**Background**
A drives company sells servo systems to builders of packaging lines and machine tools. It needs an AC servo motor of 2.9 kW to go with its 200 V amplifier. Users bolt the motor to a gearbox or ball screw support in cramped machines, often in coolant mist. The motor is made under contract, 20,000 a year.

**Goals**
- 18.6 N m continuous at 1500 rpm in air of 40 °C, without forced cooling; 45.1 N m peak; 3000 rpm at most.
- One turn resolved into 1,048,576 steps, with the angle known at power-up.
- 1470 N radial at the shaft's tip together with 490 N axial either way, for a basic bearing life of 20,000 hours at 1500 rpm.
- The encoder can be changed in a workshop without drawing the rotor.
- Factory cost of at most US$ 260, complete.

**Constraints**
- Amplifier: three-phase 200 V, 23.8 A rated, 56 A for 3 s. It holds the overload trip and brakes the motor; encoder supply is 5 V.
- Mounting: 180 mm square flange, pilot 114.3 x 3.2 mm, four M12 bolts on a 200 mm circle.
- Shaft: 35 mm, tip 79 mm from the mounting face, 10 x 8 mm key, M12 end thread.
- At most 180 mm long behind the mounting face.
- At most 220 mm from the shaft's axis to the top of either plug and its cable.
- At most 16 kg with plugs and coupling half.
- IP67, except inside the mounting pilot, which the machine covers.
- Supplied with both cable plugs: four-pole MIL-DTL-5015 shell size 22 for power, ten-pole M16 for the encoder. The power cable is 18 mm thick.
- Supplied with the motor's half of a size 28 jaw coupling and its elastic element. The machine's half is 65 mm across and has four jaws.

## Design

**What the shaft has to carry**

The continuous point is 18.6 N m x 157 rad/s = 2.9 kW. The harder mechanical case is 1470 N at the tip, 79 mm in front of the mounting face. It governs the bearings and the shaft. The 180 mm length limit governs nearly everything else, because winding, two bearings and encoder must share it.

**A short, wide motor**

A distributed winding runs quietly, but its end turns cross each other. I estimate 30 mm at each end of the iron, which would make this motor about 192 mm long. One coil on each tooth needs only 14 mm, so I take twelve teeth and ten poles. The motor then ends 160 mm behind the mounting face.

A one-piece stator sheet would need a winding needle in each slot mouth. The mouths are 2.7 mm wide and the wire is 1.6 mm over its enamel, so there is no room for a nozzle. I stamp the teeth singly, wind them in the open and slide them by dovetails into a closed yoke.

Sheet thickness is a cost choice. The 52 mm stack takes 104 layers of 0.5 mm sheet, or 1,248 tooth blanks a motor. Sheet of 0.35 mm would take about 1,790 to save iron loss at only 125 Hz. I keep 0.5 mm M400-50A.

**Torque from the current we are given**

The rotor carries two rows of ten N45SH magnets, 5 mm thick, across a 1 mm gap. That gives about 1.1 T cold and 1.0 T hot.

- Each coil has 42 turns. Two paths carry 11.9 A each.
- Rated torque: 1,008 conductors x 11.9 A x 0.052 m x 0.052 m x 1.0/√2 T x 0.93 = 21 N m, against 18.6.
- Peak torque: in proportion to current this would be 50 N m at 56 A. Saturation brings my estimate down to about 45 N m, so there is no margin.
- Voltage at 3000 rpm, cold: 168 conductors x 1.1 T x 0.052 m x 16.34 m/s x 0.93 x √3/√2 = 179 V, under the supply's 200 V.
- Copper loss: 12 x 11.9² x 0.10 ohm = 170 W.

Cogging repeats every 6 degrees, so the magnet rows stand 3 degrees apart and their main ripples cancel. At 3000 rpm a magnet pulls outward with 0.0205 kg x 0.0485 m x 314² = 98 N. That is 0.15 MPa on its 26 x 26 mm seat. Epoxy, good for several MPa even when hot, holds it, and a 0.3 mm glass band backs that up. The band leaves 0.7 mm of running clearance.

**Gripping the stator without a key**

The yoke is 164.25 mm across and the frame's bore 164. The frame goes on at 180 °C. At 110 °C, 0.08 mm of interference is left, which holds about 550 N m, some twelve times the peak.

Cold, this leaves 70,000 x 0.25/164 = 107 MPa of hoop stress in the frame for good. A die-cast frame could include the flange, but cast alloy creeps under lasting stress when hot, and 1 degree of draft would cost 1.1 mm over the length. The frame is therefore a sawn length of 6063-T6 extrusion with a 5 mm wall. Its corner ribs take the M10 threads. Flange and bracket have pockets, bosses and a connector tower, which suit A380 die casting at this volume.

**Bearings tucked inside the coils**

The front bearing's boss reaches 11.5 mm into the space inside the coil ends. The bearing centres are 92 mm apart and the load acts 92.5 mm in front of the first.

- Front: 1470 x 184.5/92 = 2,950 N. A 6308 with about 40 kN of rating lasts some 28,000 hours. A 6208, at about 29 kN, would last under 12,000.
- Thrust: 490 N and the wave washer's 150 N make 640 N on the front bearing, 0.22 of its radial load. With C3 clearance, thrust shortens the basic life only above about 0.32.
- Rear: 1470 x 92.5/92 = 1,480 N. A 6207 lasts about 57,000 hours.
- Shaft: the weakest section is the 34.4 mm relief groove. There 1470 N x 76 mm / 3,996 mm³ = 28 MPa. Even tripled for the notch, that is 84 MPa, against about 250 MPa that C45 bears in rotating bending.

The front bearing takes thrust both ways. A die-cast retainer inside the pilot clamps its outer ring, since the warm flange loosens its grip. The rear ring slides in a steel liner under a wave washer. Against an aluminium bore its play would grow with heat.

**Connectors, leads and coolant**

A straight power plug would send an 18 mm cable upward, and the cable's bend would pass 220 mm. An elbow plug on a cast tower tops out at 196 mm.

The coil ends are soldered into a ring-shaped board, which needs heavy copper. Leads soldered straight to it would tie the bracket to the stator. Instead, three 4 mm² leads end in a keyed plug rated for 30 A and 60 A peak. It goes in while the bracket stands 50 mm off. A fourth lead earths the bracket.

O-rings of 1.5 mm cord are squeezed to 1.2 mm at both ends of the frame. Gaskets of 1 mm, squeezed to 0.8, seal the cover and both receptacles.

**An encoder that comes off from behind**

A glass disc with 1,024 lines, each interpolated 1,024 times, gives the required count. Tracks of 1,023 and 992 lines tell the angle at power-up. Two opposite read heads, not in the model yet, are to be averaged, so that disc run-out and shaft side play cancel.

Disc hub, emitters and board sit behind the rear bearing under their own cover. The hub has no key. Its angle to the magnets is measured on the finished motor and stored.

The board may reach 99 °C. A JST PH socket is rated for only 85 °C, so I take a keyed socket and harness plug rated for 125 °C.

**The coupling half**

The hub is turned from C45, with four milled jaws, a broached keyway and an M8 set screw. A polyurethane spider with eight legs fills the gaps between the two halves. Each of its four loaded legs sees about 3.8 MPa at peak torque.

**Order of building and service**

1. Wind the teeth, bond them into the yoke on a mandrel, solder the ring on, and varnish.
2. Shrink the frame on, then finish both registers true to the stator's bore.
3. Build the rotor, then press the flange with its bearing onto the shaft. Fit circlip and retainer from the front.
4. Guide the rotor in and bolt the flange.
5. Plug the leads in and bolt the bracket.
6. Fit encoder, harness and cover, then coupling and plugs.

For service, four cover screws open the encoder.

**Check against the brief**

- 18.6 N m continuous at 40 °C: to be tested. Torque is sufficient at 21 N m; I estimate the winding at 126 °C.
- 45.1 N m peak: to be tested, with no margin in the estimate. The saturated torque must first be worked out; if it is short, the stack must grow and its turns be rematched to 200 V.
- 3000 rpm: met without load, at 179 V; the torque left at that speed is to be tested.
- 1,048,576 steps and angle at power-up: missed so far. The disc has the tracks for both, but the board is drawn without read heads and interpolating circuit. These have to be worked out, with parts that bear the board's heat, and the count then tested.
- Shaft load and 20,000 hours: met, 28,000 at the worse bearing.
- Encoder change without drawing the rotor: met, but the emitters' four leads must be unsoldered from the board, and the angle measured and stored again.
- Amplifier: 23.8 A suffices for the estimated 21 N m; 56 A hangs on the peak torque. Voltage under load is open until the winding's inductance is worked out, and the encoder's 5 V supply until its circuit is drawn.
- Flange, shaft, plugs and coupling interfaces: met. Flange 180 mm, pilot 114.3 x 3.2, holes on 200; shaft 35 x 79, key 10 x 8, thread M12; plugs shell 22 and M16; hub 65 mm with four jaws.
- Length 180 mm: met, 160.
- Height 220 mm: met by the power plug as drawn, 196; open for its sealed replacement. Met by the encoder plug, 106, plus about 66 for a cable bend of ten diameters.
- Mass 16 kg: met by estimate, 14.5: 13.5 bare, 1 for coupling half and plugs.
- IP67 outside the pilot: missed at the power plug, whose clamp leaves 0.5 mm round the cable and has no seal there. Plug and clamp must give way to an IP67 elbow set of the same shell size, sealed on the 18 mm cable and at the receptacle; it will cost more, and its height must be checked against the 220 mm. The motor itself and the encoder plug, whose order names no IP rating and must call for IP67, are to be tested.
- US$ 260: not costed; parts and labour must be priced before release. The 0.5 mm sheet, the extruded frame and the die castings serve it.

Four weak spots remain:

- The winding has no temperature sensor, so protection rests on the amplifier, whose trip must be matched to the winding's heating.
- The shaft passes the retainer with 0.5 mm of open gap, and only the bearing's own seals lie behind it. The buyer must say whether gearbox oil can reach it; if so, it needs a shaft seal.
- The encoder board may reach 99 °C, and the read heads' limit needs checking.
- At 110 °C the rear liner keeps only about 0.01 mm of its 0.08 mm grip; a tighter fit or a pin has to be worked out.

The sealed elbow set is not in the model yet: it still has the unsealed power plug with its clamp.

design.py (build123d, millimetres) builds the pieces and their assembly, and ends with product, the parts list, where each made piece names the folder of its shop programs. Part 1 of 2:

FILE: design.py
"""AC servo motor, 2.9 kW, 180 mm flange, with both plugs and one half of a jaw coupling.

The pieces are drawn in the motor's own frame: z runs back from the mounting face along
the shaft, y points to the connectors. Turned outlines are lists of (diameter, z).
"""

import math
from functools import cache

from build123d import *


# ---- Mounting face: 180 mm servo flange, pilot 114.3, four M12 bolts on a 200 circle
FLANGE = 180
FLANGE_T = 18
CORNER_D = 230
CORNER_R = 20
PILOT_D = 114.3
PILOT_H = 3.2
MOUNT_PCD = 200
MOUNT_HOLE = 13.5

# ---- Stations behind the mounting face
FRAME_AT = 23
BRACKET_AT = 88
POWER_AT = 108
BRACKET_END = 124
SIGNAL_AT = 148
COVER_END = 160
FRONT_BEARING_AT = 2
STACK_AT = 30
REAR_BEARING_AT = 97
DISC_AT = 139
BOARD_AT = 142

# ---- Common to the die castings
STOCK = 0.5  # on faces that are machined
DRAFT = 1
CORE_DRAFT = 2
ROOT_R = 0.8  # in inside corners
LEAD_IN = 0.5
EDGE_BREAK = 0.3  # the programs take it off the cut edges of flange, frame and bracket that a hand or a lead meets
SLIP = 0.04  # play of a small spigot in its register
BODY_SLIP = 0.02  # and of the two in the frame, H7/j6, which line the bearings up; the screws draw a tight one in
SQUEEZED = 0.8  # a 1 mm gasket under its screws

# ---- Screws: pitch, tap drill, clearance hole
THREADS = {2.5: (0.45, 2.05, 2.9), 3: (0.5, 2.5, 3.4), 4: (0.7, 3.3, 4.5), 5: (0.8, 4.2, 5.5),
           8: (1.25, 6.8, 9), 10: (1.5, 8.5, 11), 12: (1.75, 10.2, 13.5)}
BODY_WASHER = (10.5, 16, 1)  # serrated safety washers, drawn pressed flat: bore, outside, thickness
EARTH_WASHER = (5.3, 9, 0.6)
TERMINAL_T = 1.7  # the earth terminal's palm

# ---- Frame: a round tube with a pair of ribs beside each corner
FRAME_D = 174
FRAME_L = BRACKET_AT - FRAME_AT
RIB_W = 18
RIB_LEAN = 4  # of the flank that faces the middle of a side
BODY_PCD = 186
FRONT_ANGLE = 30  # the flange's screws take one rib of each pair
REAR_ANGLE = 60  # and the bracket's screws the other
RIB_AT = BODY_PCD / 2 * math.cos(math.radians(REAR_ANGLE))
BODY_THREAD = 23
FRONT_REGISTER = 162  # both registers are finished once the stator is in, true to its bore
REAR_REGISTER = 165
STATOR_D = 164
SPIGOT_H = 5
CORD = 1.5  # O-rings in rebates round both spigots
REBATE_W = 2.2
REBATE_H = 1.2
LABEL = (21, 35, 0.2)
LABEL_AT = 53.5

# ---- Bearings: bore, outside, width, corner radius
FRONT_BEARING = (40, 90, 23, 1.5)  # 6308
REAR_BEARING = (35, 72, 17, 1.1)  # 6207
BEARING_GRIP = 0.01  # journals k5
FRONT_SEAT_GRIP = 0.03  # seat N7: the outer ring drops into the warmed flange
BEARING_FLOAT = 0.01  # the rear outer ring slides in a steel liner, H6
LINER_D = 79
LINER_GRIP = 0.08
WAVE = (61, 71.5, 0.8, 3)  # inside, outside, sheet, working height
CIRCLIP = (37.5, 1.75, 1.85)  # DIN 471 for 40: groove, ring, groove width

# ---- Bearing retainer: a cap inside the pilot that clamps the front bearing
RETAINER_D = 105
RETAINER_T = 3
RETAINER_AT = 0  # the underside of its rim
RETAINER_ROOM = 82  # clears the bearing's seal
RETAINER_POCKET = (54, 1)  # clears the circlip: diameter, floor above the rim's underside
RETAINER_PCD = 96
RETAINER_NIP = 0.15  # its rim stands off the flange, even with a bearing 0.12 under width; the screws take 0.5 N m
RETAINER_SCREW = (3, 10, 6.72)  # ISO 10642: thread, length, head
RETAINER_SINK = 6.9
LIP_D = 41  # runs 0.5 clear of the shaft

# ---- Front flange
NOTCH_W = 19
NOTCH_DEPTH = 12.5
FLANGE_WEB = 5
FLANGE_RIM = 4
FLANGE_RECESS = 106  # inside the pilot, for the retainer
FLANGE_ROOM = 155
FLANGE_BOSS = 103
FLANGE_SHOULDER = (80, 2.5)  # behind the bearing: bore, thickness
FLANGE_RIB = (4, 14)  # thickness, top

# ---- Rear bracket, from its joint face
BRACKET_L = BRACKET_END - BRACKET_AT
BRACKET_D = 161
PLATE_T = 4.5
EAR_T = 14
LUG = (172, 10)  # chucking lugs: across, width
BRACKET_ROOM = 156
BRACKET_FLOOR = 31.5
BRACKET_BOSS = 88
BRACKET_RIB = (4, 25)  # thickness, top
BRACKET_RIBS = (0, 45, 135, 180, 225, 270, 315)
SEAT_FROM = REAR_BEARING_AT - BRACKET_AT - 1
SEAT_TO = REAR_BEARING_AT - BRACKET_AT + REAR_BEARING[2] + WAVE[3]
EARTH = (60, 225, 22)  # earth boss: radius, angle, top
EARTH_SEAT = 12  # spot-faced and left bare
TIE_BOSS = (55, 30, 23.5)  # for the phase leads' tie: radius, angle, top
TOWER_W = 44
TOWER_TOP = 112
TOWER_FOOT = 66
TOWER_AT = POWER_AT - BRACKET_AT
TOWER_HOLE = 33
PLATFORM = 85
PLATFORM_R = 5
PLATFORM_H = 10
PLATFORM_ROOM = 76
COVER_PITCH = PLATFORM - 2 * PLATFORM_R

# ---- Encoder cover, from its joint face
COVER_AT = BRACKET_END + PLATFORM_H + SQUEEZED
COVER_L = COVER_END - COVER_AT
COVER_D = 75
COVER_FLANGE = 4
COVER_WALL = 2.5
COVER_LIP = 2.5
PAD_X = -16.5
PAD_W = 25
PAD_TOP = 43.5
PAD_AT = SIGNAL_AT - COVER_AT
PAD_HOLE = 14

# ---- Stator: twelve wound teeth, dovetailed into a closed yoke
SLOTS = 12
SHEET = 0.5
LAYERS = 104
STACK = LAYERS * SHEET
BORE_D = 104
SHRINK_FIT = 0.25  # the frame goes on at 180 C; at 110 C in service 0.08 is left, which holds over ten times the peak torque
TOOTH_W = 15
SHOE_BACK = 55
SHOE_ANGLE = 13.5
YOKE_AT = 71.5
DOVETAIL = (10.5, 4, 25)  # neck, depth, flank angle
DOVETAIL_PLAY = 0.03  # to each side; epoxy fills it
PEGS = (73.5, 2.2, 2, 3)  # locate an insulator on the tooth's root: radius, to each side, hole, length
INSULATOR_WALL = 1.3
COIL_BACK = YOKE_AT - INSULATOR_WALL - 0.1  # the outer cheek passes through the yoke
CHEEK_H = 14
SADDLE_H = 4
SADDLE_R = 1.5
INSULATOR_R = INSULATOR_WALL / 2  # in its inside corners; the wire's own radius is larger
PAPER = 0.25  # slot liner
PAPER_LAP = SADDLE_H - SADDLE_R  # past each end of the stack, over the insulators: the creepage way to the iron
PAPER_FLAP = 6  # its two flaps lap by about this much between the coils
PAPER_PLAY = 0.1  # from the slot's middle
COIL_BUILD = (6.2, 9.3)  # at the shoe and at the yoke: layers of 9, 8, 9 and 8 turns, then 6 and 2 on the outer part
WIRE_D = 1.6  # 1.5 under its grade 2 enamel
COIL_END = (63.5, 4.5)  # where the wire's two ends rise
RING = (92, 146, 1.6)  # connection ring: inside, outside, thickness; it closes round the bracket's boss and keeps the leads off the rotor
RING_AT = STACK_AT + STACK + CHEEK_H
COIL_HOLE = 1.8

# ---- Phase leads: from the receptacle, round the bracket's boss, to a keyed plug on the connection ring
LEAD_D = 3.6
HEADER_AT = (60, 255)  # radius, angle: between two coils, and so far round that the bracket can stand 50 off while the plug goes in
HEADER = (23, 14, 10)  # width, length, height
HEADER_PITCH = 7.2
HEADER_PIN_D = 2.5
HEADER_HOLE = HEADER_PIN_D + 0.2
HEADER_MOUTH = (10, 8, 5.5)  # from its pins, depth, above the ring
LEAD_PLUG = (7.5, 10)  # its grip: height, length
CONTACT = (3.8, 13)  # a socket with its crimp barrel: diameter, length
TIE = (7.8, 3.6, 1.2)  # cable tie: bundle, strap width, thickness
TIE_HEAD = (6.4, 8.8, 4.6)
TIE_EYE = (4.4, 1.8)  # hole, thickness

# ---- Rotor: ten poles in two rows
POLES = 10
SKEW = 3
CORE_BORE = 44
CORE_GRIP = 0.06
CORE_D = 97.6
CORE_HOLES = (68, 10, 5)  # circle, diameter, count
MAGNET_SEAT = 46
MAGNET = (26, 5, 30)  # width, height, crown radius
BAND_T = 0.3
BALANCE_PLATE = (101, 1.5)
BALANCE_BORE = CORE_BORE + 0.3  # passes over the knurl without shaving it

# ---- Shaft: 35 x 79 end with a DIN 6885 key and an M12 centre thread
SHAFT_D = 35
SHAFT_OUT = 79
SHAFT_STEP = 3
KEY = (10, 8, 60)
KEYWAY = (5, 3.3)  # deep in the shaft, in the hub
KEY_AT = -43
KEY_ANGLE = 30
END_THREAD = 25
COLLAR_D = 49
NECK_D = 43
TAIL_D = 16
TAIL_END = 127
NOSE_D = 10
NOSE_PLAY = 0.01  # it is ground with the journals
NOSE_END = 134
NOSE_THREAD = 11
RELIEF = (2, 0.3)  # grinding relief: width, depth

# ---- Encoder
CARRIER_D = 66
CARRIER_T = 3
CARRIER_PILOT = (40, 4)
CARRIER_BOSS = (24, 1.5)
CARRIER_BORE = TAIL_D + 1
POST_PCD = 57
POST_D = 6
POST_H = BOARD_AT - BRACKET_END
POST_ANGLE = 60
CARRIER_SCREW_ANGLE = 150
DOWEL_ANGLES = (0, 210)  # two more posts, whose pins locate the board; it goes on one way only
DOWEL = (2.5, 8, 5)  # diameter, length, pressed in
DOWEL_GRIP = 0.02
DOWEL_PLAY = 0.05  # in the board
TRACK_R = 17.5  # the code track, as the read heads want it
HEAD_ANGLES = (0, 180)  # from -y: two opposite heads, whose mean is free of the disc's run-out and the shaft's side play
GUTTER = (4.5, 1.6)  # for the emitter's leads: width, depth
PEG = (17, 3, 2)  # clocks the dust ring: radius, diameter, length
DUST_D = 48
DUST_WALL = 1.3
DUST_H = POST_H - CARRIER_T - 0.4  # stops short of the board
EMITTER_LEGS = 2.54
EMITTER = (5.4, 4.7, 4.6)  # TO-46: collar, can, height over the lens
EMITTER_AT = 6.5  # its collar, above the dust ring's foot
DISC = (14, 39, 1)
DISC_PLAY = 0.2  # room to centre its track on the hub's bore, to 0.003 under a microscope, before the glue is cured
HUB_D = DISC[0] - DISC_PLAY
HUB_FLANGE = (22, 2)
HUB_L = DISC_AT + DISC[2] - TAIL_END
HUB_SEAT = 10  # under the centre screw's head
BOARD = (9, 64, 1.6)
SOCKET_AT = (-13, -11)
SOCKET = (14, 5, 6.5)  # five ways at 2 mm, for 125 C: the board may reach 99
HARNESS_PLUG_W = 11.8
SOCKET_PITCH = 2
EMITTER_PADS = (3.6, -28)  # pitch, y

# ---- Power connector: MIL-DTL-5015 shell 22, insert 22-22, thread 1 3/8-18 UNEF
POWER_FLANGE = (41.3, 3.2, 31.75)  # square, thickness, hole pitch
POWER_THREAD = 34.93
POWER_H = 21
PIN_PITCH = 11
POWER_CUPS = 16
NUT = (41, 9, 33)  # diameter, from, to
ELBOW_D = 31
ELBOW_AT = 65
ELBOW_R = 16
ELBOW_END = 40
CLAMP = (35.5, 28, 43.5)  # diameter, from, to
CLAMP_SCREW = (48.5, 14)  # along the cable, off its axis
CLAMP_LUG = 5
CLAMP_WASHER = (4.1, 7.6, 0.9)
SADDLE = (7.5, 13.5, 10)  # inner face, back, width
POWER_CABLE = 18

SIGNAL_FLANGE = (24, 2.5, 18)
SIGNAL_THREAD = 16
SIGNAL_H = 19
SIGNAL_CUPS = 10
SIGNAL_PITCH = 2.4
SIGNAL_PLUG = (18.5, 62)
SIGNAL_CABLE = 6.3

# ---- Jaw coupling, size 28
COUPLING_D = 65
COUPLING_L = 35
COUPLING_PLAY = 0.02
JAW_L = 17
JAW_BORE = 37
JAWS = 4
SET_SCREW_AT = 13
SCRIBES = (22.5, 28)
LEG_W = 8
LEG_GRIP = 0.1  # at the legs' crown: spider and mating hub go in by hand
LEG_R = 2  # on the legs' edges
SPIDER = (27, 36, 15)  # bore, ring, thickness
PIP_H = 0.5


def polar(radius, angle):
    return radius * math.cos(math.radians(angle)), radius * math.sin(math.radians(angle))


def circle_of(diameter, count, start):
    return [polar(diameter / 2, start + k * 360 / count) for k in range(count)]


def square_of(pitch, x=0, y=0):
    return [(x + i * pitch / 2, y + j * pitch / 2) for i, j in ((1, 1), (-1, 1), (-1, -1), (1, -1))]


def outline(corners):
    """A face through corners (x, y) or (x, y, radius)."""
    with BuildSketch() as face:
        Polygon(*[c[:2] for c in corners], align=None)
        for x, y, radius in (c for c in corners if len(c) == 3):
            fillet(face.vertices().sort_by_distance((x, y, 0))[0], radius)
    return face.sketch


def half_section(corners):
    """What is revolved about z, through corners (diameter, z) or (diameter, z, radius)."""
    return Plane.XZ * outline([(c[0] / 2, *c[1:]) for c in corners])


def within(profile):
    """The half section between a turned outline and the axis."""
    return half_section([(0, profile[0][1]), *profile, (0, profile[-1][1])])


def beyond(profile, z):
    """The half section between a faced outline and the plane at z."""
    return half_section([(profile[0][0], z), *profile, (profile[-1][0], z)])


def drafted(diameter, depth, angle):
    """A diameter after so much depth of draft."""
    return diameter - 2 * depth * math.tan(math.radians(angle))


def drill_depth(size, thread):
    """To the drill's shoulder, three pitches under a blind thread."""
    return thread + 3 * THREADS[size][0]


def tapped_hole(size, thread):
    """A blind tapped hole that runs down from z = 0."""
    core, deep = THREADS[size][1], drill_depth(size, thread)
    point = core / 2 / math.tan(math.radians(70))
    with BuildPart() as hole:
        revolve(half_section([(0, 0), (size, 0), (size, -thread), (core, -thread), (core, -deep), (0, -deep - point)]), Axis.Z)
    return hole.part


def inside_corners(builder):
    """The sharp inside edges that the last feature has left."""
    last, beside, corners = set(builder.edges(Select.LAST)), {}, []
    for face in builder.faces():
        for edge in last.intersection(face.edges()):
            beside.setdefault(edge, []).append(face)
    for edge, faces in beside.items():
        one, other = faces[0].normal_at(edge @ 0.5), faces[-1].normal_at(edge @ 0.5)
        if one.get_angle(other) > 20 and faces[0].distance_to(edge @ 0.5 + (other - one * one.dot(other)).normalized() * 0.1) < 0.02:
            corners.append(edge)
    return sorted(corners, key=lambda edge: tuple(edge @ 0.5))


def facing_y(x, y, z):
    """The plane of a connector's seat."""
    return Plane((x, y, z), x_dir=(1, 0, 0), z_dir=(0, 1, 0))


# ======================================================================= housing

@cache
def frame_section():
    top, root = FLANGE / 2, FRAME_D / 2 - 12
    inner, outer = RIB_AT - RIB_W / 2, RIB_AT + RIB_W / 2
    with BuildSketch() as section:
        Circle(FRAME_D / 2)
        for side in (1, -1):
            rib = outline([(side * (inner - RIB_LEAN), root), (side * inner, top), (side * outer, top), (side * outer, root - 15)][::-side])
            with PolarLocations(0, 4):
                add(rib)
        fillet([v for v in section.vertices() if abs(math.hypot(v.X, v.Y) - FRAME_D / 2) < 0.01 and min(abs(v.X), abs(v.Y)) > 1], 3)
        fillet([v for v in section.vertices() if max(abs(v.X), abs(v.Y)) > top - 0.01], 1.5)
    return section.sketch


FRONT_SCREWS = circle_of(BODY_PCD, 4, FRONT_ANGLE)
REAR_SCREWS = circle_of(BODY_PCD, 4, REAR_ANGLE)
SHOULDER_AT = STACK_AT - FRAME_AT  # the stator stops on it
FRAME_FRONT = [(FRONT_REGISTER + 2 * REBATE_W, 0), (FRONT_REGISTER + 2 * REBATE_W, REBATE_H),
               (FRONT_REGISTER + 0.6, REBATE_H), (FRONT_REGISTER, REBATE_H + 0.3)]
FRAME_BORE = [(REAR_REGISTER + 2 * REBATE_W, FRAME_L), (REAR_REGISTER + 2 * REBATE_W, FRAME_L - REBATE_H),
              (REAR_REGISTER + 0.6, FRAME_L - REBATE_H), (REAR_REGISTER, FRAME_L - REBATE_H - 0.3), (REAR_REGISTER, FRAME_L - SPIGOT_H),
              (STATOR_D, SHOULDER_AT + STACK), (STATOR_D, SHOULDER_AT), (FRONT_REGISTER, SHOULDER_AT)]


def make_frame():
    with BuildPart() as frame:
        extrude(frame_section(), FRAME_L)
        revolve(within(FRAME_FRONT + FRAME_BORE[::-1]), Axis.Z, mode=Mode.SUBTRACT)
        with Locations(*[Pos(x, y, 0) * Rot(180, 0, 0) for x, y in FRONT_SCREWS], *[Pos(x, y, FRAME_L) for x, y in REAR_SCREWS]):
            add(tapped_hole(10, BODY_THREAD), mode=Mode.SUBTRACT)
    return frame.part


MOUNT_HOLES = circle_of(MOUNT_PCD, 4, 45)
RETAINER_SCREWS = circle_of(RETAINER_PCD, 4, 0)
COLLAR_AT = FRONT_BEARING_AT + FRONT_BEARING[2]
BOSS_END = COLLAR_AT + FLANGE_SHOULDER[1]
RECESS_AT = RETAINER_AT + RETAINER_NIP
FRONT_SEAT = FRONT_BEARING[1] - FRONT_SEAT_GRIP
SPIGOT_END = FRAME_AT + SPIGOT_H
FLANGE_FACE = [(FLANGE_RECESS, -PILOT_H), (PILOT_D - 2 * LEAD_IN, -PILOT_H), (PILOT_D, LEAD_IN - PILOT_H), (PILOT_D, 0), (CORNER_D + 2, 0)]
FLANGE_JOINT = [(FLANGE_ROOM - 2, SPIGOT_END), (FRONT_REGISTER - BODY_SLIP - 2 * LEAD_IN, SPIGOT_END), (FRONT_REGISTER - BODY_SLIP, SPIGOT_END - LEAD_IN),
                (FRONT_REGISTER - BODY_SLIP, FRAME_AT), (CORNER_D - 16, FRAME_AT)]
FLANGE_SEAT = [(FLANGE_RECESS, RECESS_AT), (FRONT_SEAT + 2 * LEAD_IN, RECESS_AT), (FRONT_SEAT, RECESS_AT + LEAD_IN), (FRONT_SEAT, COLLAR_AT), (FLANGE_SHOULDER[0] - 2, COLLAR_AT)]
BLIND = {"retainer": 8, "cover": 7, "power": 8, "earth": 7.5, "tie": 7.5, "signal": 6, "post": 6}  # thread lengths


def flange_pocket():
    """Keeps the wall even between the motor's round and the flange's square."""
    rim = FLANGE / 2 - FLANGE_RIM
    with BuildSketch() as pocket:
        add(outline([(NOTCH_W / 2 + FLANGE_RIM - RIB_AT, rim), (NOTCH_W / 2 + FLANGE_RIM - RIB_AT, 52), (67, 52), (67, rim)]))
        Circle(FLANGE_ROOM / 2 + FLANGE_RIM - 0.5, mode=Mode.SUBTRACT)
        with Locations(MOUNT_HOLES[0]):
            Circle(MOUNT_HOLE / 2 + FLANGE_RIM - 0.5, mode=Mode.SUBTRACT)
        fillet(pocket.vertices(), 1.6)
        with Locations((rim - 2.5, 62)):
            Circle(2.5)
        with Locations(MOUNT_HOLES[0]), PolarLocations(MOUNT_HOLE / 2 + 5.5, 3, -82, 255):
            Circle(2.3)
    return pocket.sketch


@cache
def flange_casting():
    """As it leaves the die, which parts at the stock on the mounting face."""
    face, end, pilot_top, floor = -STOCK, SPIGOT_END + STOCK, -PILOT_H - STOCK, RECESS_AT - STOCK
    with BuildPart() as casting:
        revolve(within([(CORNER_D + 2, face), (CORNER_D + 2, FLANGE_T)]), Axis.Z)
        extrude(Plane.XY.offset(FLANGE_T) * frame_section(), FRAME_AT + STOCK - FLANGE_T, taper=DRAFT)  # land for the frame
        fillet(inside_corners(casting), 1.2)
        with BuildSketch(Plane.XY.offset(face)) as plate:
            Rectangle(FLANGE, FLANGE)
            Circle(CORNER_D / 2, mode=Mode.INTERSECT)
            fillet(plate.vertices(), CORNER_R)
        extrude(amount=end - face, taper=DRAFT, mode=Mode.INTERSECT)
        revolve(within([(PILOT_D + 3 * STOCK, face), (PILOT_D + 2 * STOCK, pilot_top)]), Axis.Z)
        fillet(inside_corners(casting), ROOT_R)
        revolve(within([(FRONT_REGISTER + 3 * STOCK, FRAME_AT + STOCK), (FRONT_REGISTER + 2 * STOCK, end)]), Axis.Z)
        fillet(inside_corners(casting), ROOT_R)
        # room for the coil ends, with the bearing boss and eight ribs
        revolve(within([(FLANGE_ROOM, end), (drafted(FLANGE_ROOM, end - FLANGE_WEB, CORE_DRAFT), FLANGE_WEB, 3)]), Axis.Z, mode=Mode.SUBTRACT)
        revolve(within([(FLANGE_BOSS, FLANGE_WEB), (drafted(FLANGE_BOSS, BOSS_END - FLANGE_WEB, CORE_DRAFT), BOSS_END, 1.5)]), Axis.Z)
        fillet(inside_corners(casting), ROOT_R)
        with BuildSketch(Plane.XY.offset(FLANGE_WEB)):
            with PolarLocations((FLANGE_ROOM + FLANGE_BOSS) / 4, 8, 22.5):
                Rectangle((FLANGE_ROOM - FLANGE_BOSS) / 2 + 4, FLANGE_RIB[0])
        extrude(amount=FLANGE_RIB[1] - FLANGE_WEB, taper=CORE_DRAFT)
        fillet(inside_corners(casting), ROOT_R)
        # recess, bearing seat and shoulder, cored from the front
        seat, hole = FRONT_BEARING[1] - STOCK, FLANGE_SHOULDER[0]
        revolve(within([(FLANGE_RECESS + 3, pilot_top), (FLANGE_RECESS + 2, floor, ROOT_R), (seat, floor), (seat - 1.2, COLLAR_AT - STOCK, 1),
                        (hole + 0.6, COLLAR_AT - STOCK), (hole, BOSS_END)]), Axis.Z, mode=Mode.SUBTRACT)
        # cored mounting holes, screw notches and corner pockets
        with BuildSketch(Plane.XY.offset(FLANGE_T)):
            with Locations(*MOUNT_HOLES):
                Circle(MOUNT_HOLE / 2 - 0.25)
        extrude(amount=face - FLANGE_T, taper=1.5, mode=Mode.SUBTRACT)
        with BuildSketch(Plane.XY.offset(face)):
            with Locations(*FRONT_SCREWS):
                Circle(NOTCH_W / 2 - 1.5)
        extrude(amount=NOTCH_DEPTH, taper=CORE_DRAFT, mode=Mode.SUBTRACT)
        fillet(inside_corners(casting), ROOT_R)
        with BuildSketch(Plane.XY.offset(face)):
            with Locations(*FRONT_SCREWS):
                Circle(THREADS[10][2] / 2 - 0.2)
        extrude(amount=FRAME_AT + 2 * STOCK, taper=1.5, mode=Mode.SUBTRACT)
        with BuildSketch(Plane.XY.offset(face)), PolarLocations(0, 4):
            add(flange_pocket())
        extrude(amount=FLANGE_T - FLANGE_RIM - face, taper=CORE_DRAFT, mode=Mode.SUBTRACT)
        fillet(inside_corners(casting), ROOT_R)
        # lobes beside each notch
        with BuildSketch(Plane.XY.offset(face)), PolarLocations(BODY_PCD / 2, 4, FRONT_ANGLE), PolarLocations(NOTCH_W / 2 + 0.5, 2, 142, 152):
            Circle(2.8)
        extrude(amount=FRAME_AT - FLANGE_RIM - face, taper=CORE_DRAFT, mode=Mode.SUBTRACT)
    return casting.part


def make_front_flange():
    with BuildPart() as flange:
        add(flange_casting())
        revolve(beyond(FLANGE_FACE, -PILOT_H - 1), Axis.Z, mode=Mode.SUBTRACT)
        revolve(beyond(FLANGE_JOINT, SPIGOT_END + 1), Axis.Z, mode=Mode.SUBTRACT)
        revolve(within([(FLANGE_RECESS, -PILOT_H), *FLANGE_SEAT]), Axis.Z, mode=Mode.SUBTRACT)
        with Locations(*MOUNT_HOLES):
            Hole(MOUNT_HOLE / 2, SPIGOT_END)
        with Locations(*FRONT_SCREWS):
            Hole(THREADS[10][2] / 2, SPIGOT_END)
        with BuildSketch():  # notches for the screws' heads, open to the sides
            with PolarLocations(0, 4):
                with Locations((FRONT_SCREWS[0][0] + NOTCH_W / 2, FRONT_SCREWS[0][1])):
                    SlotCenterToCenter(NOTCH_W, NOTCH_W)
        extrude(amount=NOTCH_DEPTH, mode=Mode.SUBTRACT)
        with Locations(*[Pos(x, y, RECESS_AT) * Rot(180, 0, 0) for x, y in RETAINER_SCREWS]):
            add(tapped_hole(RETAINER_SCREW[0], BLIND["retainer"]), mode=Mode.SUBTRACT)
    return flange.part


COVER_SCREWS = square_of(COVER_PITCH)
CARRIER_SCREWS = circle_of(POST_PCD, 2, CARRIER_SCREW_ANGLE)
POWER_SCREWS = square_of(POWER_FLANGE[2])
PLATFORM_TOP = BRACKET_L + PLATFORM_H
BRACKET_JOINT = [(BRACKET_ROOM - 2, -SPIGOT_H), (REAR_REGISTER - BODY_SLIP - 2 * LEAD_IN, -SPIGOT_H), (REAR_REGISTER - BODY_SLIP, LEAD_IN - SPIGOT_H),
                 (REAR_REGISTER - BODY_SLIP, 0), (2 * TOWER_TOP + 8, 0)]
BRACKET_SEAT = [(BRACKET_BOSS + 1, SEAT_FROM), (LINER_D + 2 * LEAD_IN, SEAT_FROM), (LINER_D, SEAT_FROM + LEAD_IN),
                (LINER_D, SEAT_TO), (CARRIER_PILOT[0], SEAT_TO), (CARRIER_PILOT[0], BRACKET_L + 1)]
CARRIER_SEAT = [(CARRIER_D + 1, BRACKET_L + 1), (CARRIER_D + 1, BRACKET_L), (CARRIER_PILOT[0] + 2 * LEAD_IN, BRACKET_L), (CARRIER_PILOT[0], BRACKET_L - LEAD_IN)]


def platform_room():
    with BuildSketch() as room:
        Rectangle(PLATFORM_ROOM, PLATFORM_ROOM)
        with Locations(*COVER_SCREWS):
            Circle(PLATFORM_R - 1, mode=Mode.SUBTRACT)
        fillet(room.vertices(), 2)
    return room.sketch


def tower_core():
    """The side core that forms the lead way up the tower."""
    with BuildPart() as core:
        with BuildSketch(facing_y(0, TOWER_TOP + 2, TOWER_AT)):
            RectangleRounded(TOWER_HOLE, TOWER_HOLE, 10)
        extrude(amount=TOWER_FOOT + 5 - TOWER_TOP - 2, taper=1.5)
    return core.part


@cache
def bracket_casting():
    """As it leaves the die, which parts at the stock on the joint face."""
    face, mouth, boss_top = -STOCK, -SPIGOT_H - STOCK, SEAT_FROM - STOCK
    with BuildPart() as casting:
        extrude(Plane.XY.offset(face) * frame_section(), PLATE_T - face, taper=DRAFT)
        revolve(within([(BRACKET_D, PLATE_T), (drafted(BRACKET_D, BRACKET_L - PLATE_T, DRAFT), BRACKET_L, 2)]), Axis.Z)
        fillet(inside_corners(casting), ROOT_R)
        with BuildSketch(Plane.XY.offset(face)):  # ears under the four screws
            with PolarLocations(0, 4):
                add(outline([(RIB_AT - RIB_W / 2, 60), (RIB_AT + RIB_W / 2, 50), (RIB_AT + RIB_W / 2, FLANGE / 2, 1.5), (RIB_AT - RIB_W / 2, FLANGE / 2, 1.5)]))
        extrude(amount=EAR_T - face, taper=DRAFT)
        revolve(within([(REAR_REGISTER + 3 * STOCK, face), (REAR_REGISTER + 2 * STOCK, mouth)]), Axis.Z)
        fillet(inside_corners(casting), ROOT_R)
        with BuildSketch(Plane.XY.offset(PLATE_T)):  # chucking lugs
            with PolarLocations(LUG[0] / 2 - 5, 3, 180, 270):
                RectangleRounded(10, LUG[1], 1.5)
        extrude(amount=BRACKET_L - PLATE_T, taper=DRAFT)
        fillet(inside_corners(casting), ROOT_R)
        with BuildSketch(Plane.XY.offset(face)):  # connector tower
            with Locations((0, TOWER_FOOT)):
                Rectangle(TOWER_W, TOWER_TOP + 1.2 - TOWER_FOOT, align=(Align.CENTER, Align.MIN))
        extrude(amount=2 * TOWER_AT + 0.5 - face, taper=DRAFT)
        fillet(inside_corners(casting), ROOT_R)
        with BuildSketch(Plane.XY.offset(BRACKET_L)):  # encoder platform
            RectangleRounded(PLATFORM + 0.3, PLATFORM + 0.3, PLATFORM_R)
        extrude(amount=PLATFORM_H + STOCK, taper=DRAFT)
        fillet(inside_corners(casting), ROOT_R)
        extrude(Plane.XY.offset(PLATFORM_TOP + STOCK) * platform_room(), -PLATFORM_H, taper=3, mode=Mode.SUBTRACT)
        fillet(inside_corners(casting), ROOT_R)
        # room for the coil ends and leads, with the bearing boss, ribs and the bosses for earth and tie
        revolve(within([(BRACKET_ROOM, mouth), (drafted(BRACKET_ROOM, BRACKET_FLOOR - mouth, 1.6), BRACKET_FLOOR, 3)]), Axis.Z, mode=Mode.SUBTRACT)
        revolve(within([(BRACKET_BOSS - 1, boss_top), (BRACKET_BOSS + 1, BRACKET_FLOOR, 2), (BRACKET_BOSS + 8, BRACKET_FLOOR), (BRACKET_BOSS + 8, BRACKET_FLOOR + 1)]), Axis.Z)
        with BuildSketch(Plane.XY.offset(BRACKET_FLOOR)):
            with Locations(*[Rot(0, 0, a) * Pos((BRACKET_ROOM + BRACKET_BOSS) / 4 - 0.5, 0) for a in BRACKET_RIBS]):
                Rectangle((BRACKET_ROOM - BRACKET_BOSS) / 2 + 2, BRACKET_RIB[0])
        extrude(amount=BRACKET_RIB[1] - BRACKET_FLOOR, taper=3)
        fillet(inside_corners(casting), ROOT_R)
        with BuildSketch(Plane.XY.offset(BRACKET_FLOOR)):
            with Locations(polar(*EARTH[:2])):
                Circle(5.5)
        extrude(amount=EARTH[2] - STOCK - BRACKET_FLOOR, taper=3)
        fillet(inside_corners(casting), ROOT_R)
        with BuildSketch(Plane.XY.offset(BRACKET_FLOOR)):
            with Locations(polar(*TIE_BOSS[:2])):
                Circle(4.5)
        extrude(amount=TIE_BOSS[2] - BRACKET_FLOOR, taper=3)
        fillet(inside_corners(casting), ROOT_R)
        # cored bearing seat, shaft hole, screw holes and lead way
        seat, hole = LINER_D - STOCK, CARRIER_PILOT[0] - STOCK
        revolve(within([(seat, boss_top), (seat - 1.2, SEAT_TO - STOCK, 1), (hole, SEAT_TO - STOCK), (hole - 1, BRACKET_L + STOCK)]), Axis.Z, mode=Mode.SUBTRACT)
        with BuildSketch(Plane.XY.offset(EAR_T)):
            with Locations(*REAR_SCREWS):
                Circle(THREADS[10][2] / 2 - 0.25)
        extrude(amount=face - EAR_T, taper=1.2, mode=Mode.SUBTRACT)
        with BuildSketch(Plane.XY.offset(EAR_T)), PolarLocations(BRACKET_D / 2 + 3.8, 4, REAR_ANGLE - 4.5):  # keeps the ears' roots thin
            Circle(2.3)
        extrude(amount=3 - EAR_T, taper=3, mode=Mode.SUBTRACT)
        add(tower_core(), mode=Mode.SUBTRACT)
    return casting.part


def make_rear_bracket():
    with BuildPart() as bracket:
        add(bracket_casting())
        revolve(beyond(BRACKET_JOINT, -SPIGOT_H - 1), Axis.Z, mode=Mode.SUBTRACT)
        revolve(within([(BRACKET_SEAT[0][0], SEAT_FROM - 1), *BRACKET_SEAT]), Axis.Z, mode=Mode.SUBTRACT)
        revolve(within(CARRIER_SEAT), Axis.Z, mode=Mode.SUBTRACT)
        split(bisect_by=Plane.XY.offset(PLATFORM_TOP), keep=Keep.BOTTOM)
        split(bisect_by=facing_y(0, TOWER_TOP, 0), keep=Keep.BOTTOM)
        with Locations(*REAR_SCREWS):
            Hole(THREADS[10][2] / 2, EAR_T)
        with Locations(*[(x, y, BRACKET_L) for x, y in CARRIER_SCREWS]):
            Hole(3 / 2, BRACKET_L - SEAT_TO)
        with Locations(*[(x, y, PLATFORM_TOP) for x, y in COVER_SCREWS]):
            add(tapped_hole(3, BLIND["cover"]), mode=Mode.SUBTRACT)
        with Locations(facing_y(0, TOWER_TOP, TOWER_AT)), Locations(*POWER_SCREWS):
            add(tapped_hole(3, BLIND["power"]), mode=Mode.SUBTRACT)
        with Locations(Pos(*polar(*EARTH[:2]), EARTH[2]) * Rot(180, 0, 0)):
            add(tapped_hole(5, BLIND["earth"]), mode=Mode.SUBTRACT)
            Cylinder(EARTH_SEAT / 2, 1, align=(Align.CENTER, Align.CENTER, Align.MIN), mode=Mode.SUBTRACT)
        with Locations(Pos(*polar(*TIE_BOSS[:2]), TIE_BOSS[2]) * Rot(180, 0, 0)):
            add(tapped_hole(4, BLIND["tie"]), mode=Mode.SUBTRACT)
    return bracket.part


LINER_L = SEAT_TO - SEAT_FROM
REAR_SEAT = REAR_BEARING[1] + BEARING_FLOAT
LINER_OUTSIDE = [(LINER_D + LINER_GRIP - 2 * LEAD_IN, LINER_L), (LINER_D + LINER_GRIP, LINER_L - 1), (LINER_D + LINER_GRIP, 0)]
LINER_BORE = [(REAR_SEAT + 2 * LEAD_IN, 0), (REAR_SEAT, LEAD_IN), (REAR_SEAT, LINER_L)]


def make_bearing_liner():
    """The rear bearing's steel seat, from its mouth; its bore is drawn as it is in the bracket"""
    with BuildPart() as liner:
        revolve(half_section(LINER_OUTSIDE + LINER_BORE), Axis.Z)
    return liner.part


SIGNAL_SCREWS = square_of(SIGNAL_FLANGE[2])
COVER_ROOM = COVER_D - 2 * COVER_WALL
COVER_LIP_D = PLATFORM_ROOM - 1
COVER_JOINT = [(COVER_ROOM - 2, -COVER_LIP), (COVER_LIP_D - 2 * LEAD_IN, -COVER_LIP), (COVER_LIP_D, LEAD_IN - COVER_LIP), (COVER_LIP_D, 0), (1.4 * PLATFORM, 0)]


def pad_core():
    """The side core that forms the hole under the encoder's receptacle."""
    with BuildPart() as core:
        with BuildSketch(facing_y(PAD_X, PAD_TOP + 2, PAD_AT)):
            Circle(PAD_HOLE / 2)
        extrude(amount=-22, taper=CORE_DRAFT)
    return core.part


@cache
def cover_casting():
    """As it leaves the die, which parts at the stock on the joint face."""
    face, mouth = -STOCK, -COVER_LIP - STOCK
    with BuildPart() as casting:
        with BuildSketch(Plane.XY.offset(face)):
            RectangleRounded(PLATFORM, PLATFORM, PLATFORM_R)
        extrude(amount=COVER_FLANGE - face, taper=CORE_DRAFT)
        revolve(within([(COVER_D, COVER_FLANGE), (drafted(COVER_D, COVER_L - COVER_FLANGE, 1.5), COVER_L, 3)]), Axis.Z)
        fillet(inside_corners(casting), ROOT_R)
        revolve(within([(COVER_LIP_D + 3 * STOCK, face), (COVER_LIP_D + 2 * STOCK, mouth)]), Axis.Z)
        fillet(inside_corners(casting), ROOT_R)
        with BuildSketch(Plane.XY.offset(face)):  # pad for the receptacle
            with Locations((PAD_X, PAD_TOP + 1)):
                Rectangle(PAD_W + 0.6, 30, align=(Align.CENTER, Align.MAX))
        extrude(amount=COVER_L - face, taper=1.2)
        fillet(inside_corners(casting), ROOT_R)
        revolve(within([(COVER_ROOM, mouth), (drafted(COVER_ROOM, COVER_L - COVER_WALL - mouth, CORE_DRAFT), COVER_L - COVER_WALL, 1.5)]), Axis.Z, mode=Mode.SUBTRACT)
        add(pad_core(), mode=Mode.SUBTRACT)
    return casting.part


def make_encoder_cover():
    with BuildPart() as cover:
        add(cover_casting())
        revolve(beyond(COVER_JOINT, -COVER_LIP - 1), Axis.Z, mode=Mode.SUBTRACT)
        split(bisect_by=facing_y(0, PAD_TOP, 0), keep=Keep.BOTTOM)
        with Locations(*COVER_SCREWS):
            Hole(THREADS[3][2] / 2)
        with Locations(facing_y(PAD_X, PAD_TOP, PAD_AT)), Locations(*SIGNAL_SCREWS):
            add(tapped_hole(2.5, BLIND["signal"]), mode=Mode.SUBTRACT)
    return cover.part


def make_cover_gasket():
    with BuildPart() as gasket:
        with BuildSketch():
            RectangleRounded(PLATFORM, PLATFORM, PLATFORM_R)
            add(platform_room(), mode=Mode.SUBTRACT)
            with Locations(*COVER_SCREWS):
                Circle(THREADS[3][2] / 2, mode=Mode.SUBTRACT)
        extrude(amount=1)
    return gasket.part


LABEL_ANGLE = math.degrees(LABEL[0] / (FRAME_D / 2))


def make_nameplate():
    """Curved to the frame; its origin is the middle of its sticky side."""
    width, length, thick = LABEL
    with BuildPart() as plate:
        with BuildSketch(Plane.XZ):
            with Locations((0, -FRAME_D / 2)):
                Circle(FRAME_D / 2 + thick)
                Circle(FRAME_D / 2, mode=Mode.SUBTRACT)
        extrude(amount=length / 2, both=True)
        with BuildSketch(Plane.XY.offset(-2)):
            RectangleRounded(width, length, 1.5)
        extrude(amount=3, mode=Mode.INTERSECT)
    return plate.part


RETAINER_REACH = FRONT_BEARING_AT - RETAINER_AT
RETAINER_FOOT = [(RETAINER_ROOM - 2, -RETAINER_REACH), (FRONT_SEAT - SLIP - 2 * LEAD_IN, -RETAINER_REACH),
                 (FRONT_SEAT - SLIP, LEAD_IN - RETAINER_REACH), (FRONT_SEAT - SLIP, 0), (RETAINER_D + 1, 0)]


@cache
def retainer_casting():
    """As it leaves the die, which parts at the stock under its rim; z points out of the motor."""
    face, foot, lip = -STOCK, -RETAINER_REACH - STOCK, LIP_D - 2 * STOCK
    pocket, floor = RETAINER_POCKET
    with BuildPart() as casting:
        revolve(half_section([(lip - 0.6, floor), (pocket, floor, ROOT_R), (pocket + 1, face), (RETAINER_ROOM - 1, face, 1), (RETAINER_ROOM, foot), (FRONT_SEAT + 2 * STOCK, foot),
                              (FRONT_SEAT + 3 * STOCK, face, ROOT_R), (RETAINER_D, face), (RETAINER_D - 0.4, RETAINER_T), (lip, RETAINER_T)]), Axis.Z)
    return casting.part


def make_bearing_retainer():
    """Its spigot finds the bearing's seat and bears on the outer ring; the lip closes round the shaft."""
    with BuildPart() as retainer:
        add(retainer_casting())
        revolve(beyond(RETAINER_FOOT, -RETAINER_REACH - 1), Axis.Z, mode=Mode.SUBTRACT)
        Hole(LIP_D / 2)
        with Locations(*[(x, y, RETAINER_T) for x, y in RETAINER_SCREWS]):
            CounterSinkHole(THREADS[RETAINER_SCREW[0]][2] / 2, RETAINER_SINK / 2, counter_sink_angle=90)
    return retainer.part


# ======================================================================= stator

HALF_SLOT = 180 / SLOTS
SLOPE = math.tan(math.radians(HALF_SLOT))  # of the slot's middle, between two teeth
PEG_SPOTS = [(PEGS[0], side * PEGS[1]) for side in (1, -1)]
HEADER_PINS = [(k * HEADER_PITCH, 0) for k in (-1, 0, 1)]


def dovetail(play=0):
    """The corners along one flank of a tooth's root, or of its seat in the yoke."""
    neck, depth, angle = DOVETAIL
    flare, half = math.tan(math.radians(angle)), neck / 2 + play / math.cos(math.radians(angle))
    return [(YOKE_AT, half, 0.3), (YOKE_AT + depth + play, half + (depth + play) * flare, 0.5)]


def both_flanks(side):
    return [(c[0], -c[1], *c[2:]) for c in side] + side[::-1]


def make_stator_lamination():
    """One tooth along x, from its shoe to its root."""
    side = [(*polar(BORE_D / 2 - 2, SHOE_ANGLE),), (*polar(BORE_D / 2 + 2, SHOE_ANGLE), 0.5), (SHOE_BACK, TOOTH_W / 2 + 3),
            (SHOE_BACK, TOOTH_W / 2, 0.3), (YOKE_AT, TOOTH_W / 2, 0.3), *dovetail()]
    with BuildPart() as lamination:
        extrude(outline(both_flanks(side)), SHEET)
        Hole(BORE_D / 2)
        with Locations(*PEG_SPOTS):
            Hole(PEGS[2] / 2)
    return lamination.part


def make_yoke_lamination():
    """A closed ring, with a flat and a dovetail seat for each tooth."""
    corners = [(YOKE_AT, -YOKE_AT * SLOPE, 1), *both_flanks(dovetail(DOVETAIL_PLAY))]
    turned = [(*tuple(Vector(x, y).rotate(Axis.Z, 2 * HALF_SLOT * k))[:2], radius) for k in range(SLOTS) for x, y, radius in corners]
    with BuildPart() as lamination:
        with BuildSketch():
            Circle((STATOR_D + SHRINK_FIT) / 2)
            add(outline(turned), mode=Mode.SUBTRACT)
        extrude(amount=SHEET)
    return lamination.part


def make_insulator():
    """The end of a bobbin, on the tooth's end (z = 0): a hollow saddle and two cheeks, and a foot with two pegs."""
    wall, half = INSULATOR_WALL, TOOTH_W / 2
    with BuildPart() as insulator:
        with BuildSketch(Plane.YZ.offset(SHOE_BACK - 0.5)):
            add(outline([(-half, 0), (half, 0), (half - 0.05, SADDLE_H, SADDLE_R), (0.05 - half, SADDLE_H, SADDLE_R)]))
        extrude(amount=COIL_BACK - SHOE_BACK + 1)
        with BuildSketch():
            for x in (SHOE_BACK - wall, COIL_BACK):
                with Locations((x + wall / 2, 0)):
                    Rectangle(wall, 2 * (x * SLOPE - 0.3))
        extrude(amount=CHEEK_H, taper=0.6)
        fillet(inside_corners(insulator), INSULATOR_R)
        with BuildSketch():
            with Locations((PEGS[0] - 0.8, 0)):
                RectangleRounded(PEGS[2] + 3, 2 * PEGS[1] + PEGS[2] + 1.5, 1)
        extrude(amount=wall)
        fillet(inside_corners(insulator), INSULATOR_R)
        with BuildSketch():
            with Locations(((SHOE_BACK + COIL_BACK) / 2, 0)):
                RectangleRounded(COIL_BACK - SHOE_BACK - 1, TOOTH_W - 2 * wall, 1)
        extrude(amount=SADDLE_H - wall, taper=3, mode=Mode.SUBTRACT)
        fillet(inside_corners(insulator), INSULATOR_R)
        with BuildSketch(), Locations(*PEG_SPOTS):
            Circle(PEGS[2] / 2 - 0.02)
        extrude(amount=-PEGS[3], taper=1)
        chamfer(insulator.edges().group_by(Axis.Z)[0], 0.3)
    return insulator.part


def make_slot_liner():
    """One sheet round one side of a coil, about the stack's middle: along shoe, tooth and back, with two flaps folded over each other in the slot's middle."""
    def seam(x, off):
        return x, x * SLOPE - off / math.cos(math.radians(HALF_SLOT))

    def side(inset, radius):
        shoe, tooth, yoke = SHOE_BACK + inset, TOOTH_W / 2 + inset, COIL_BACK - inset
        under, over = PAPER_PLAY + PAPER + 0.05 + inset, PAPER_PLAY + inset
        return [seam(SHOE_BACK + 1 + PAPER_FLAP, under), (*seam(shoe, under), radius), (shoe, tooth, INSULATOR_R - inset),
                (yoke, tooth, INSULATOR_R - inset), (*seam(yoke, over), radius), seam(SHOE_BACK + 1, over)]

    with BuildPart() as liner:
        extrude(outline(side(0, PAPER + 0.1) + side(PAPER, 0.1)[::-1]), STACK / 2 + PAPER_LAP, both=True)
    return liner.part


def make_coil():
    """42 turns, drawn as their envelope about the stack's middle; both ends rise to the connection ring"""
    first, last = SHOE_BACK + PAPER + 0.05, COIL_BACK - PAPER - 0.05
    width, length = TOOTH_W + 2 * PAPER, STACK + 2 * SADDLE_H
    with BuildPart() as coil:
        for x, build in zip((first, last), COIL_BUILD):
            with BuildSketch(Plane.YZ.offset(x)):
                RectangleRounded(width + 2 * build, length + 2 * build, build + SADDLE_R)
        loft()
        with BuildSketch(Plane.YZ.offset(first)):
            RectangleRounded(width, length, SADDLE_R)
        extrude(amount=last - first, mode=Mode.SUBTRACT)
        fillet([edge for end in coil.faces().filter_by(Axis.X) for edge in end.inner_wires()[0].edges()], WIRE_D / 2)  # the first and last turn on the saddle
        with BuildSketch(Plane.XY.offset(length / 2 + 2)):
            with Locations((COIL_END[0], COIL_END[1]), (COIL_END[0], -COIL_END[1])):
                Circle(WIRE_D / 2)
        extrude(amount=CHEEK_H + RING[2] + 1 - SADDLE_H - 2)
    return coil.part


def make_connection_ring():
    inside, outside, thick = RING
    with BuildPart() as ring:
        with BuildSketch():
            Circle(outside / 2)
            Circle(inside / 2, mode=Mode.SUBTRACT)
            with PolarLocations(COIL_END[0], SLOTS), Locations((0, COIL_END[1]), (0, -COIL_END[1])):
                Circle(COIL_HOLE / 2, mode=Mode.SUBTRACT)
            with PolarLocations(HEADER_AT[0], 1, HEADER_AT[1]), Locations(*HEADER_PINS):
                Circle(HEADER_HOLE / 2, mode=Mode.SUBTRACT)
        extrude(amount=thick)
    return ring.part


def lead_plug_section():
    """The plug's nose in the header's mouth, keyed by two cut corners."""
    x, z, cut = HEADER[0] / 2 - 1.2, LEAD_PLUG[0] / 2 - 0.5, 2
    return facing_y(0, HEADER_MOUTH[0], HEADER_MOUTH[2]) * outline([(-x, -z), (x - cut, -z), (x, cut - z), (x, z - cut), (x - cut, z), (-x, z)])


def make_header_pin():
    """Up through the ring, and bent toward the header's mouth."""
    mouth, _, high = HEADER_MOUTH
    with BuildPart() as pin:
        with BuildLine(Plane.YZ) as way:
            FilletPolyline((0, -RING[2] - 1), (0, high), (mouth - 1, high), radius=1.8)
        with BuildSketch(Plane.XY.offset(-RING[2] - 1)):
            Circle(HEADER_PIN_D / 2)
        sweep(path=way.line)
    return pin.part


def make_plug_contact():
    """Drawn in the header's frame: it takes a pin at one end, and is crimped on a lead at the other."""
    mouth, depth, high = HEADER_MOUTH
    with BuildPart() as contact:
        with BuildSketch(facing_y(0, mouth - depth, high)):
            Circle(CONTACT[0] / 2)
            Circle(HEADER_PIN_D / 2, mode=Mode.SUBTRACT)
        extrude(amount=CONTACT[1])
    return contact.part


def make_lead_header():
    """It lies on the ring, its pins in a row along x and its mouth toward +y."""
    with BuildPart() as header:
        with Locations((0, HEADER_MOUTH[0], 0)):
            Box(*HEADER, align=(Align.CENTER, Align.MAX, Align.MIN))
        extrude(lead_plug_section(), HEADER_MOUTH[1], dir=(0, -1, 0), mode=Mode.SUBTRACT)
        with Locations(*HEADER_PINS):
            add(make_header_pin(), mode=Mode.SUBTRACT)
    return header.part


def make_lead_plug():
    """Drawn in the header's frame."""
    mouth, depth, high = HEADER_MOUTH
    with BuildPart() as plug:
        extrude(lead_plug_section(), depth, dir=(0, -1, 0))
        with BuildSketch(facing_y(0, mouth, high)):
            RectangleRounded(HEADER[0], LEAD_PLUG[0], 1.5)
        extrude(amount=LEAD_PLUG[1])
        with Locations(facing_y(0, mouth + LEAD_PLUG[1], high)), Locations(*HEADER_PINS):
            Hole(CONTACT[0] / 2)
    return plug.part


# ======================================================================= rotor

CORE_FROM = STACK_AT - BALANCE_PLATE[1]
CORE_TO = STACK_AT + STACK + BALANCE_PLATE[1]
JOURNAL_END = REAR_BEARING_AT + REAR_BEARING[2] + 1
FRONT_JOURNAL = FRONT_BEARING[0] + BEARING_GRIP
REAR_JOURNAL = REAR_BEARING[0] + BEARING_GRIP
NOSE_JOURNAL = NOSE_D - NOSE_PLAY
SHAFT_FRONT = [(SHAFT_D - 2, -SHAFT_OUT), (SHAFT_D, 1 - SHAFT_OUT), (SHAFT_D, -SHAFT_STEP), (FRONT_JOURNAL - 1, -SHAFT_STEP),
               (FRONT_JOURNAL, LEAD_IN - SHAFT_STEP), (FRONT_JOURNAL, COLLAR_AT), (COLLAR_D - 1, COLLAR_AT), (COLLAR_D, COLLAR_AT + LEAD_IN)]

SHAFT_REAR = [(NOSE_D - 1, NOSE_END), (NOSE_JOURNAL, NOSE_END - LEAD_IN), (NOSE_JOURNAL, TAIL_END), (TAIL_D - 1, TAIL_END), (TAIL_D, TAIL_END - LEAD_IN),
              (TAIL_D, JOURNAL_END), (REAR_JOURNAL - 1, JOURNAL_END), (REAR_JOURNAL, JOURNAL_END - 1), (REAR_JOURNAL, REAR_BEARING_AT),
              (NECK_D - 1, REAR_BEARING_AT), (NECK_D, REAR_BEARING_AT - LEAD_IN), (NECK_D, CORE_TO + 3), (CORE_BORE + CORE_GRIP, CORE_TO + 1),
              (CORE_BORE + CORE_GRIP, CORE_FROM), (COLLAR_D, CORE_FROM)]  # the core's seat is knurled
# grooves: floor diameter, from, to
SHAFT_GROOVES = {"circlip": (CIRCLIP[0], FRONT_BEARING_AT - CIRCLIP[2], FRONT_BEARING_AT),
                 "output": (SHAFT_D - 2 * RELIEF[1], -SHAFT_STEP - RELIEF[0], -SHAFT_STEP),
                 "front": (FRONT_BEARING[0] - 2 * RELIEF[1], COLLAR_AT - RELIEF[0], COLLAR_AT),
                 "rear": (REAR_BEARING[0] - 2 * RELIEF[1], REAR_BEARING_AT, REAR_BEARING_AT + RELIEF[0]),
                 "nose": (NOSE_D - 2 * RELIEF[1], TAIL_END, TAIL_END + RELIEF[0])}


def make_shaft():
    with BuildPart() as shaft:
        revolve(within(SHAFT_FRONT + SHAFT_REAR[::-1]), Axis.Z)
        for floor, start, end in SHAFT_GROOVES.values():
            revolve(half_section([(floor, start), (COLLAR_D, start), (COLLAR_D, end), (floor, end)]), Axis.Z, mode=Mode.SUBTRACT)
        with BuildSketch(Plane((SHAFT_D / 2, 0, KEY_AT), x_dir=(0, 0, 1), z_dir=(1, 0, 0))):
            SlotOverall(KEY[2], KEY[0])
        extrude(amount=-KEYWAY[0], mode=Mode.SUBTRACT)
        with Locations(Pos(0, 0, -SHAFT_OUT) * Rot(180, 0, 0)):
            add(tapped_hole(12, END_THREAD), mode=Mode.SUBTRACT)
        with Locations((0, 0, NOSE_END)):
            add(tapped_hole(4, NOSE_THREAD), mode=Mode.SUBTRACT)
    return shaft.part


CORE_HOLE_SPOTS = circle_of(CORE_HOLES[0], CORE_HOLES[2], 0)


def rotor_rim():
    """Ten flat magnet seats between low ridges. They stand half the skew off the holes, so the rear half of the stack is turned over."""
    with BuildSketch() as rim:
        Circle(CORE_D / 2)
        with PolarLocations(MAGNET_SEAT + 5, POLES, SKEW / 2):
            RectangleRounded(10, MAGNET[0] + 0.3, 0.3, mode=Mode.SUBTRACT)
    return rim.sketch


def make_rotor_lamination():
    with BuildPart() as lamination:
        extrude(rotor_rim(), SHEET)
        Hole(CORE_BORE / 2)
        with Locations(*CORE_HOLE_SPOTS):
            Hole(CORE_HOLES[1] / 2)
    return lamination.part


def make_balance_plate():
    with BuildPart() as plate:
        with BuildSketch():
            Circle(BALANCE_PLATE[0] / 2)
        extrude(amount=BALANCE_PLATE[1])
        Hole(BALANCE_BORE / 2)
        with Locations(*CORE_HOLE_SPOTS):
            Hole(CORE_HOLES[1] / 2)
    return plate.part


def make_magnet():
    width, height, crown = MAGNET
    with BuildPart() as magnet:
        with BuildSketch():
            Rectangle(height, width, align=(Align.MIN, Align.CENTER))
            with Locations((height - crown, 0)):
                Circle(crown, mode=Mode.INTERSECT)
        extrude(amount=STACK / 2)
    return magnet.part


def make_ring(inside, outside, height):
    with BuildPart() as ring:
        with BuildSketch():
            Circle(outside / 2)
            Circle(inside / 2, mode=Mode.SUBTRACT)
        extrude(amount=height)
    return ring.part


def make_magnet_band():
    over = 2 * (MAGNET_SEAT + MAGNET[1])
    return make_ring(over, over + 2 * BAND_T, STACK)


# ======================================================================= encoder

POSTS = circle_of(POST_PCD, 3, POST_ANGLE)
DOWELS = [polar(POST_PCD / 2, angle) for angle in DOWEL_ANGLES]
DOWEL_HOLE = (DOWEL[0] - DOWEL_GRIP, DOWEL[2] + 2)  # reamed: diameter, depth
HEADS = [Rot(0, 0, angle) for angle in HEAD_ANGLES]
CARRIER_FOOT = [(CARRIER_PILOT[0] - 9, -CARRIER_PILOT[1]), (CARRIER_PILOT[0] - SLIP - 2 * LEAD_IN, -CARRIER_PILOT[1]),
                (CARRIER_PILOT[0] - SLIP, LEAD_IN - CARRIER_PILOT[1]), (CARRIER_PILOT[0] - SLIP, 0), (CARRIER_D + 1, 0)]


@cache
def carrier_casting():
    """As it leaves the die, which parts at the stock on its seat."""
    face, foot, top = -STOCK, -CARRIER_PILOT[1] - STOCK, CARRIER_T + CARRIER_BOSS[1]
    pilot, bore = CARRIER_PILOT[0], CARRIER_BORE - 2 * STOCK
    with BuildPart() as casting:
        revolve(half_section([(bore - 0.6, face), (pilot - 8, face, 1), (pilot - 7, foot), (pilot + 2 * STOCK, foot), (pilot + 3 * STOCK, face, ROOT_R), (CARRIER_D, face),
                              (CARRIER_D - 0.4, CARRIER_T), (CARRIER_BOSS[0], CARRIER_T, 0.5), (CARRIER_BOSS[0] - 0.3, top), (bore, top)]), Axis.Z)
        with BuildSketch(Plane.XY.offset(CARRIER_T)):
            with Locations(*POSTS, *DOWELS):
                Circle(POST_D / 2 + 0.5)
        extrude(amount=POST_H + STOCK - CARRIER_T, taper=CORE_DRAFT)
        fillet(inside_corners(casting), 0.5)
        with BuildSketch(Plane.XY.offset(CARRIER_T)):
            with Locations(*HEADS), Locations((0, (EMITTER_PADS[1] - TRACK_R) / 2)):
                RectangleRounded(GUTTER[0] + 1.5, GUTTER[0] - EMITTER_PADS[1] - TRACK_R, 2)
        extrude(amount=-GUTTER[1], taper=10, mode=Mode.SUBTRACT)
    return casting.part


def make_encoder_carrier():
    with BuildPart() as carrier:
        add(carrier_casting())
        revolve(beyond(CARRIER_FOOT, -CARRIER_PILOT[1] - 1), Axis.Z, mode=Mode.SUBTRACT)
        split(bisect_by=Plane.XY.offset(POST_H), keep=Keep.BOTTOM)
        Hole(CARRIER_BORE / 2)
        with Locations(*CARRIER_SCREWS):
            Hole(THREADS[3][2] / 2)
        with Locations((PEG[0], 0, CARRIER_T)):
            Hole((PEG[1] + 0.2) / 2, PEG[2] + 0.5)
        with Locations(*[(x, y, POST_H) for x, y in POSTS]):
            add(tapped_hole(2.5, BLIND["post"]), mode=Mode.SUBTRACT)
        with Locations(*[(x, y, POST_H) for x, y in DOWELS]):
            CounterSinkHole(DOWEL_HOLE[0] / 2, DOWEL[0] / 2 + 0.3, DOWEL_HOLE[1], 90)
    return carrier.part


def emitter_pocket():
    """An emitter goes in from below, up to its collar."""
    collar, can, _ = EMITTER
    with BuildPart() as pocket:
        with Locations((0, -TRACK_R)):
            Cone(collar / 2 + 0.3, collar / 2 + 0.1, EMITTER_AT + 0.5, align=(Align.CENTER, Align.CENTER, Align.MIN))
        with Locations((0, -TRACK_R, EMITTER_AT + 0.5)):
            Cone(can / 2 + 0.06, can / 2 + 0.02, 3, align=(Align.CENTER, Align.CENTER, Align.MIN))
    return pocket.part


def make_dust_ring():
    inside, hole = DUST_D - 2 * DUST_WALL, CARRIER_BOSS[0] + 0.3
    with BuildPart() as ring:
        revolve(half_section([(hole, DUST_WALL), (hole + 0.1, 0.6), (hole + 1.3, 0), (DUST_D, 0), (DUST_D - 0.3, DUST_H), (inside + 0.3, DUST_H), (inside, DUST_WALL, 0.6)]), Axis.Z)
        with Locations(*HEADS):
            with Locations((0, -TRACK_R)):
                Cone(EMITTER[0] / 2 + 1.4, EMITTER[0] / 2 + 1, EMITTER_AT + 3.5, align=(Align.CENTER, Align.CENTER, Align.MIN))
            add(emitter_pocket(), mode=Mode.SUBTRACT)
        with BuildSketch():
            with Locations((PEG[0], 0)):
                Circle(PEG[1] / 2)
        extrude(amount=-PEG[2], taper=3)
    return ring.part


HUB_LEDGE = DISC_AT - TAIL_END  # the disc lies on it
HUB_OUTSIDE = [(HUB_D - 0.6, HUB_L), (HUB_D, HUB_L - 0.3), (HUB_D, HUB_LEDGE), (HUB_FLANGE[0], HUB_LEDGE),
               (HUB_FLANGE[0], HUB_LEDGE - HUB_FLANGE[1]), (TAIL_D, HUB_LEDGE - HUB_FLANGE[1]), (TAIL_D, 0)]
HUB_BORE = [(NOSE_D + 2 * LEAD_IN, 0), (NOSE_D, LEAD_IN), (NOSE_D, NOSE_END - TAIL_END + 0.5)]


def make_disc_hub():
    with BuildPart() as hub:
        revolve(within(HUB_OUTSIDE), Axis.Z)
        revolve(within(HUB_BORE), Axis.Z, mode=Mode.SUBTRACT)
        with Locations((0, 0, HUB_L)):
            CounterBoreHole(THREADS[4][2] / 2, 4, HUB_L - HUB_SEAT)
    return hub.part


def make_code_disc():
    return make_ring(*DISC)


def make_encoder_board():
    inside, outside, thick = BOARD
    with BuildPart() as board:
        with BuildSketch():
            Circle(outside / 2)
            Circle(inside / 2, mode=Mode.SUBTRACT)
            with Locations(*POSTS):
                Circle(2.7 / 2, mode=Mode.SUBTRACT)
            with Locations(*DOWELS):
                Circle((DOWEL[0] + DOWEL_PLAY) / 2, mode=Mode.SUBTRACT)
        extrude(amount=thick)
    return board.part
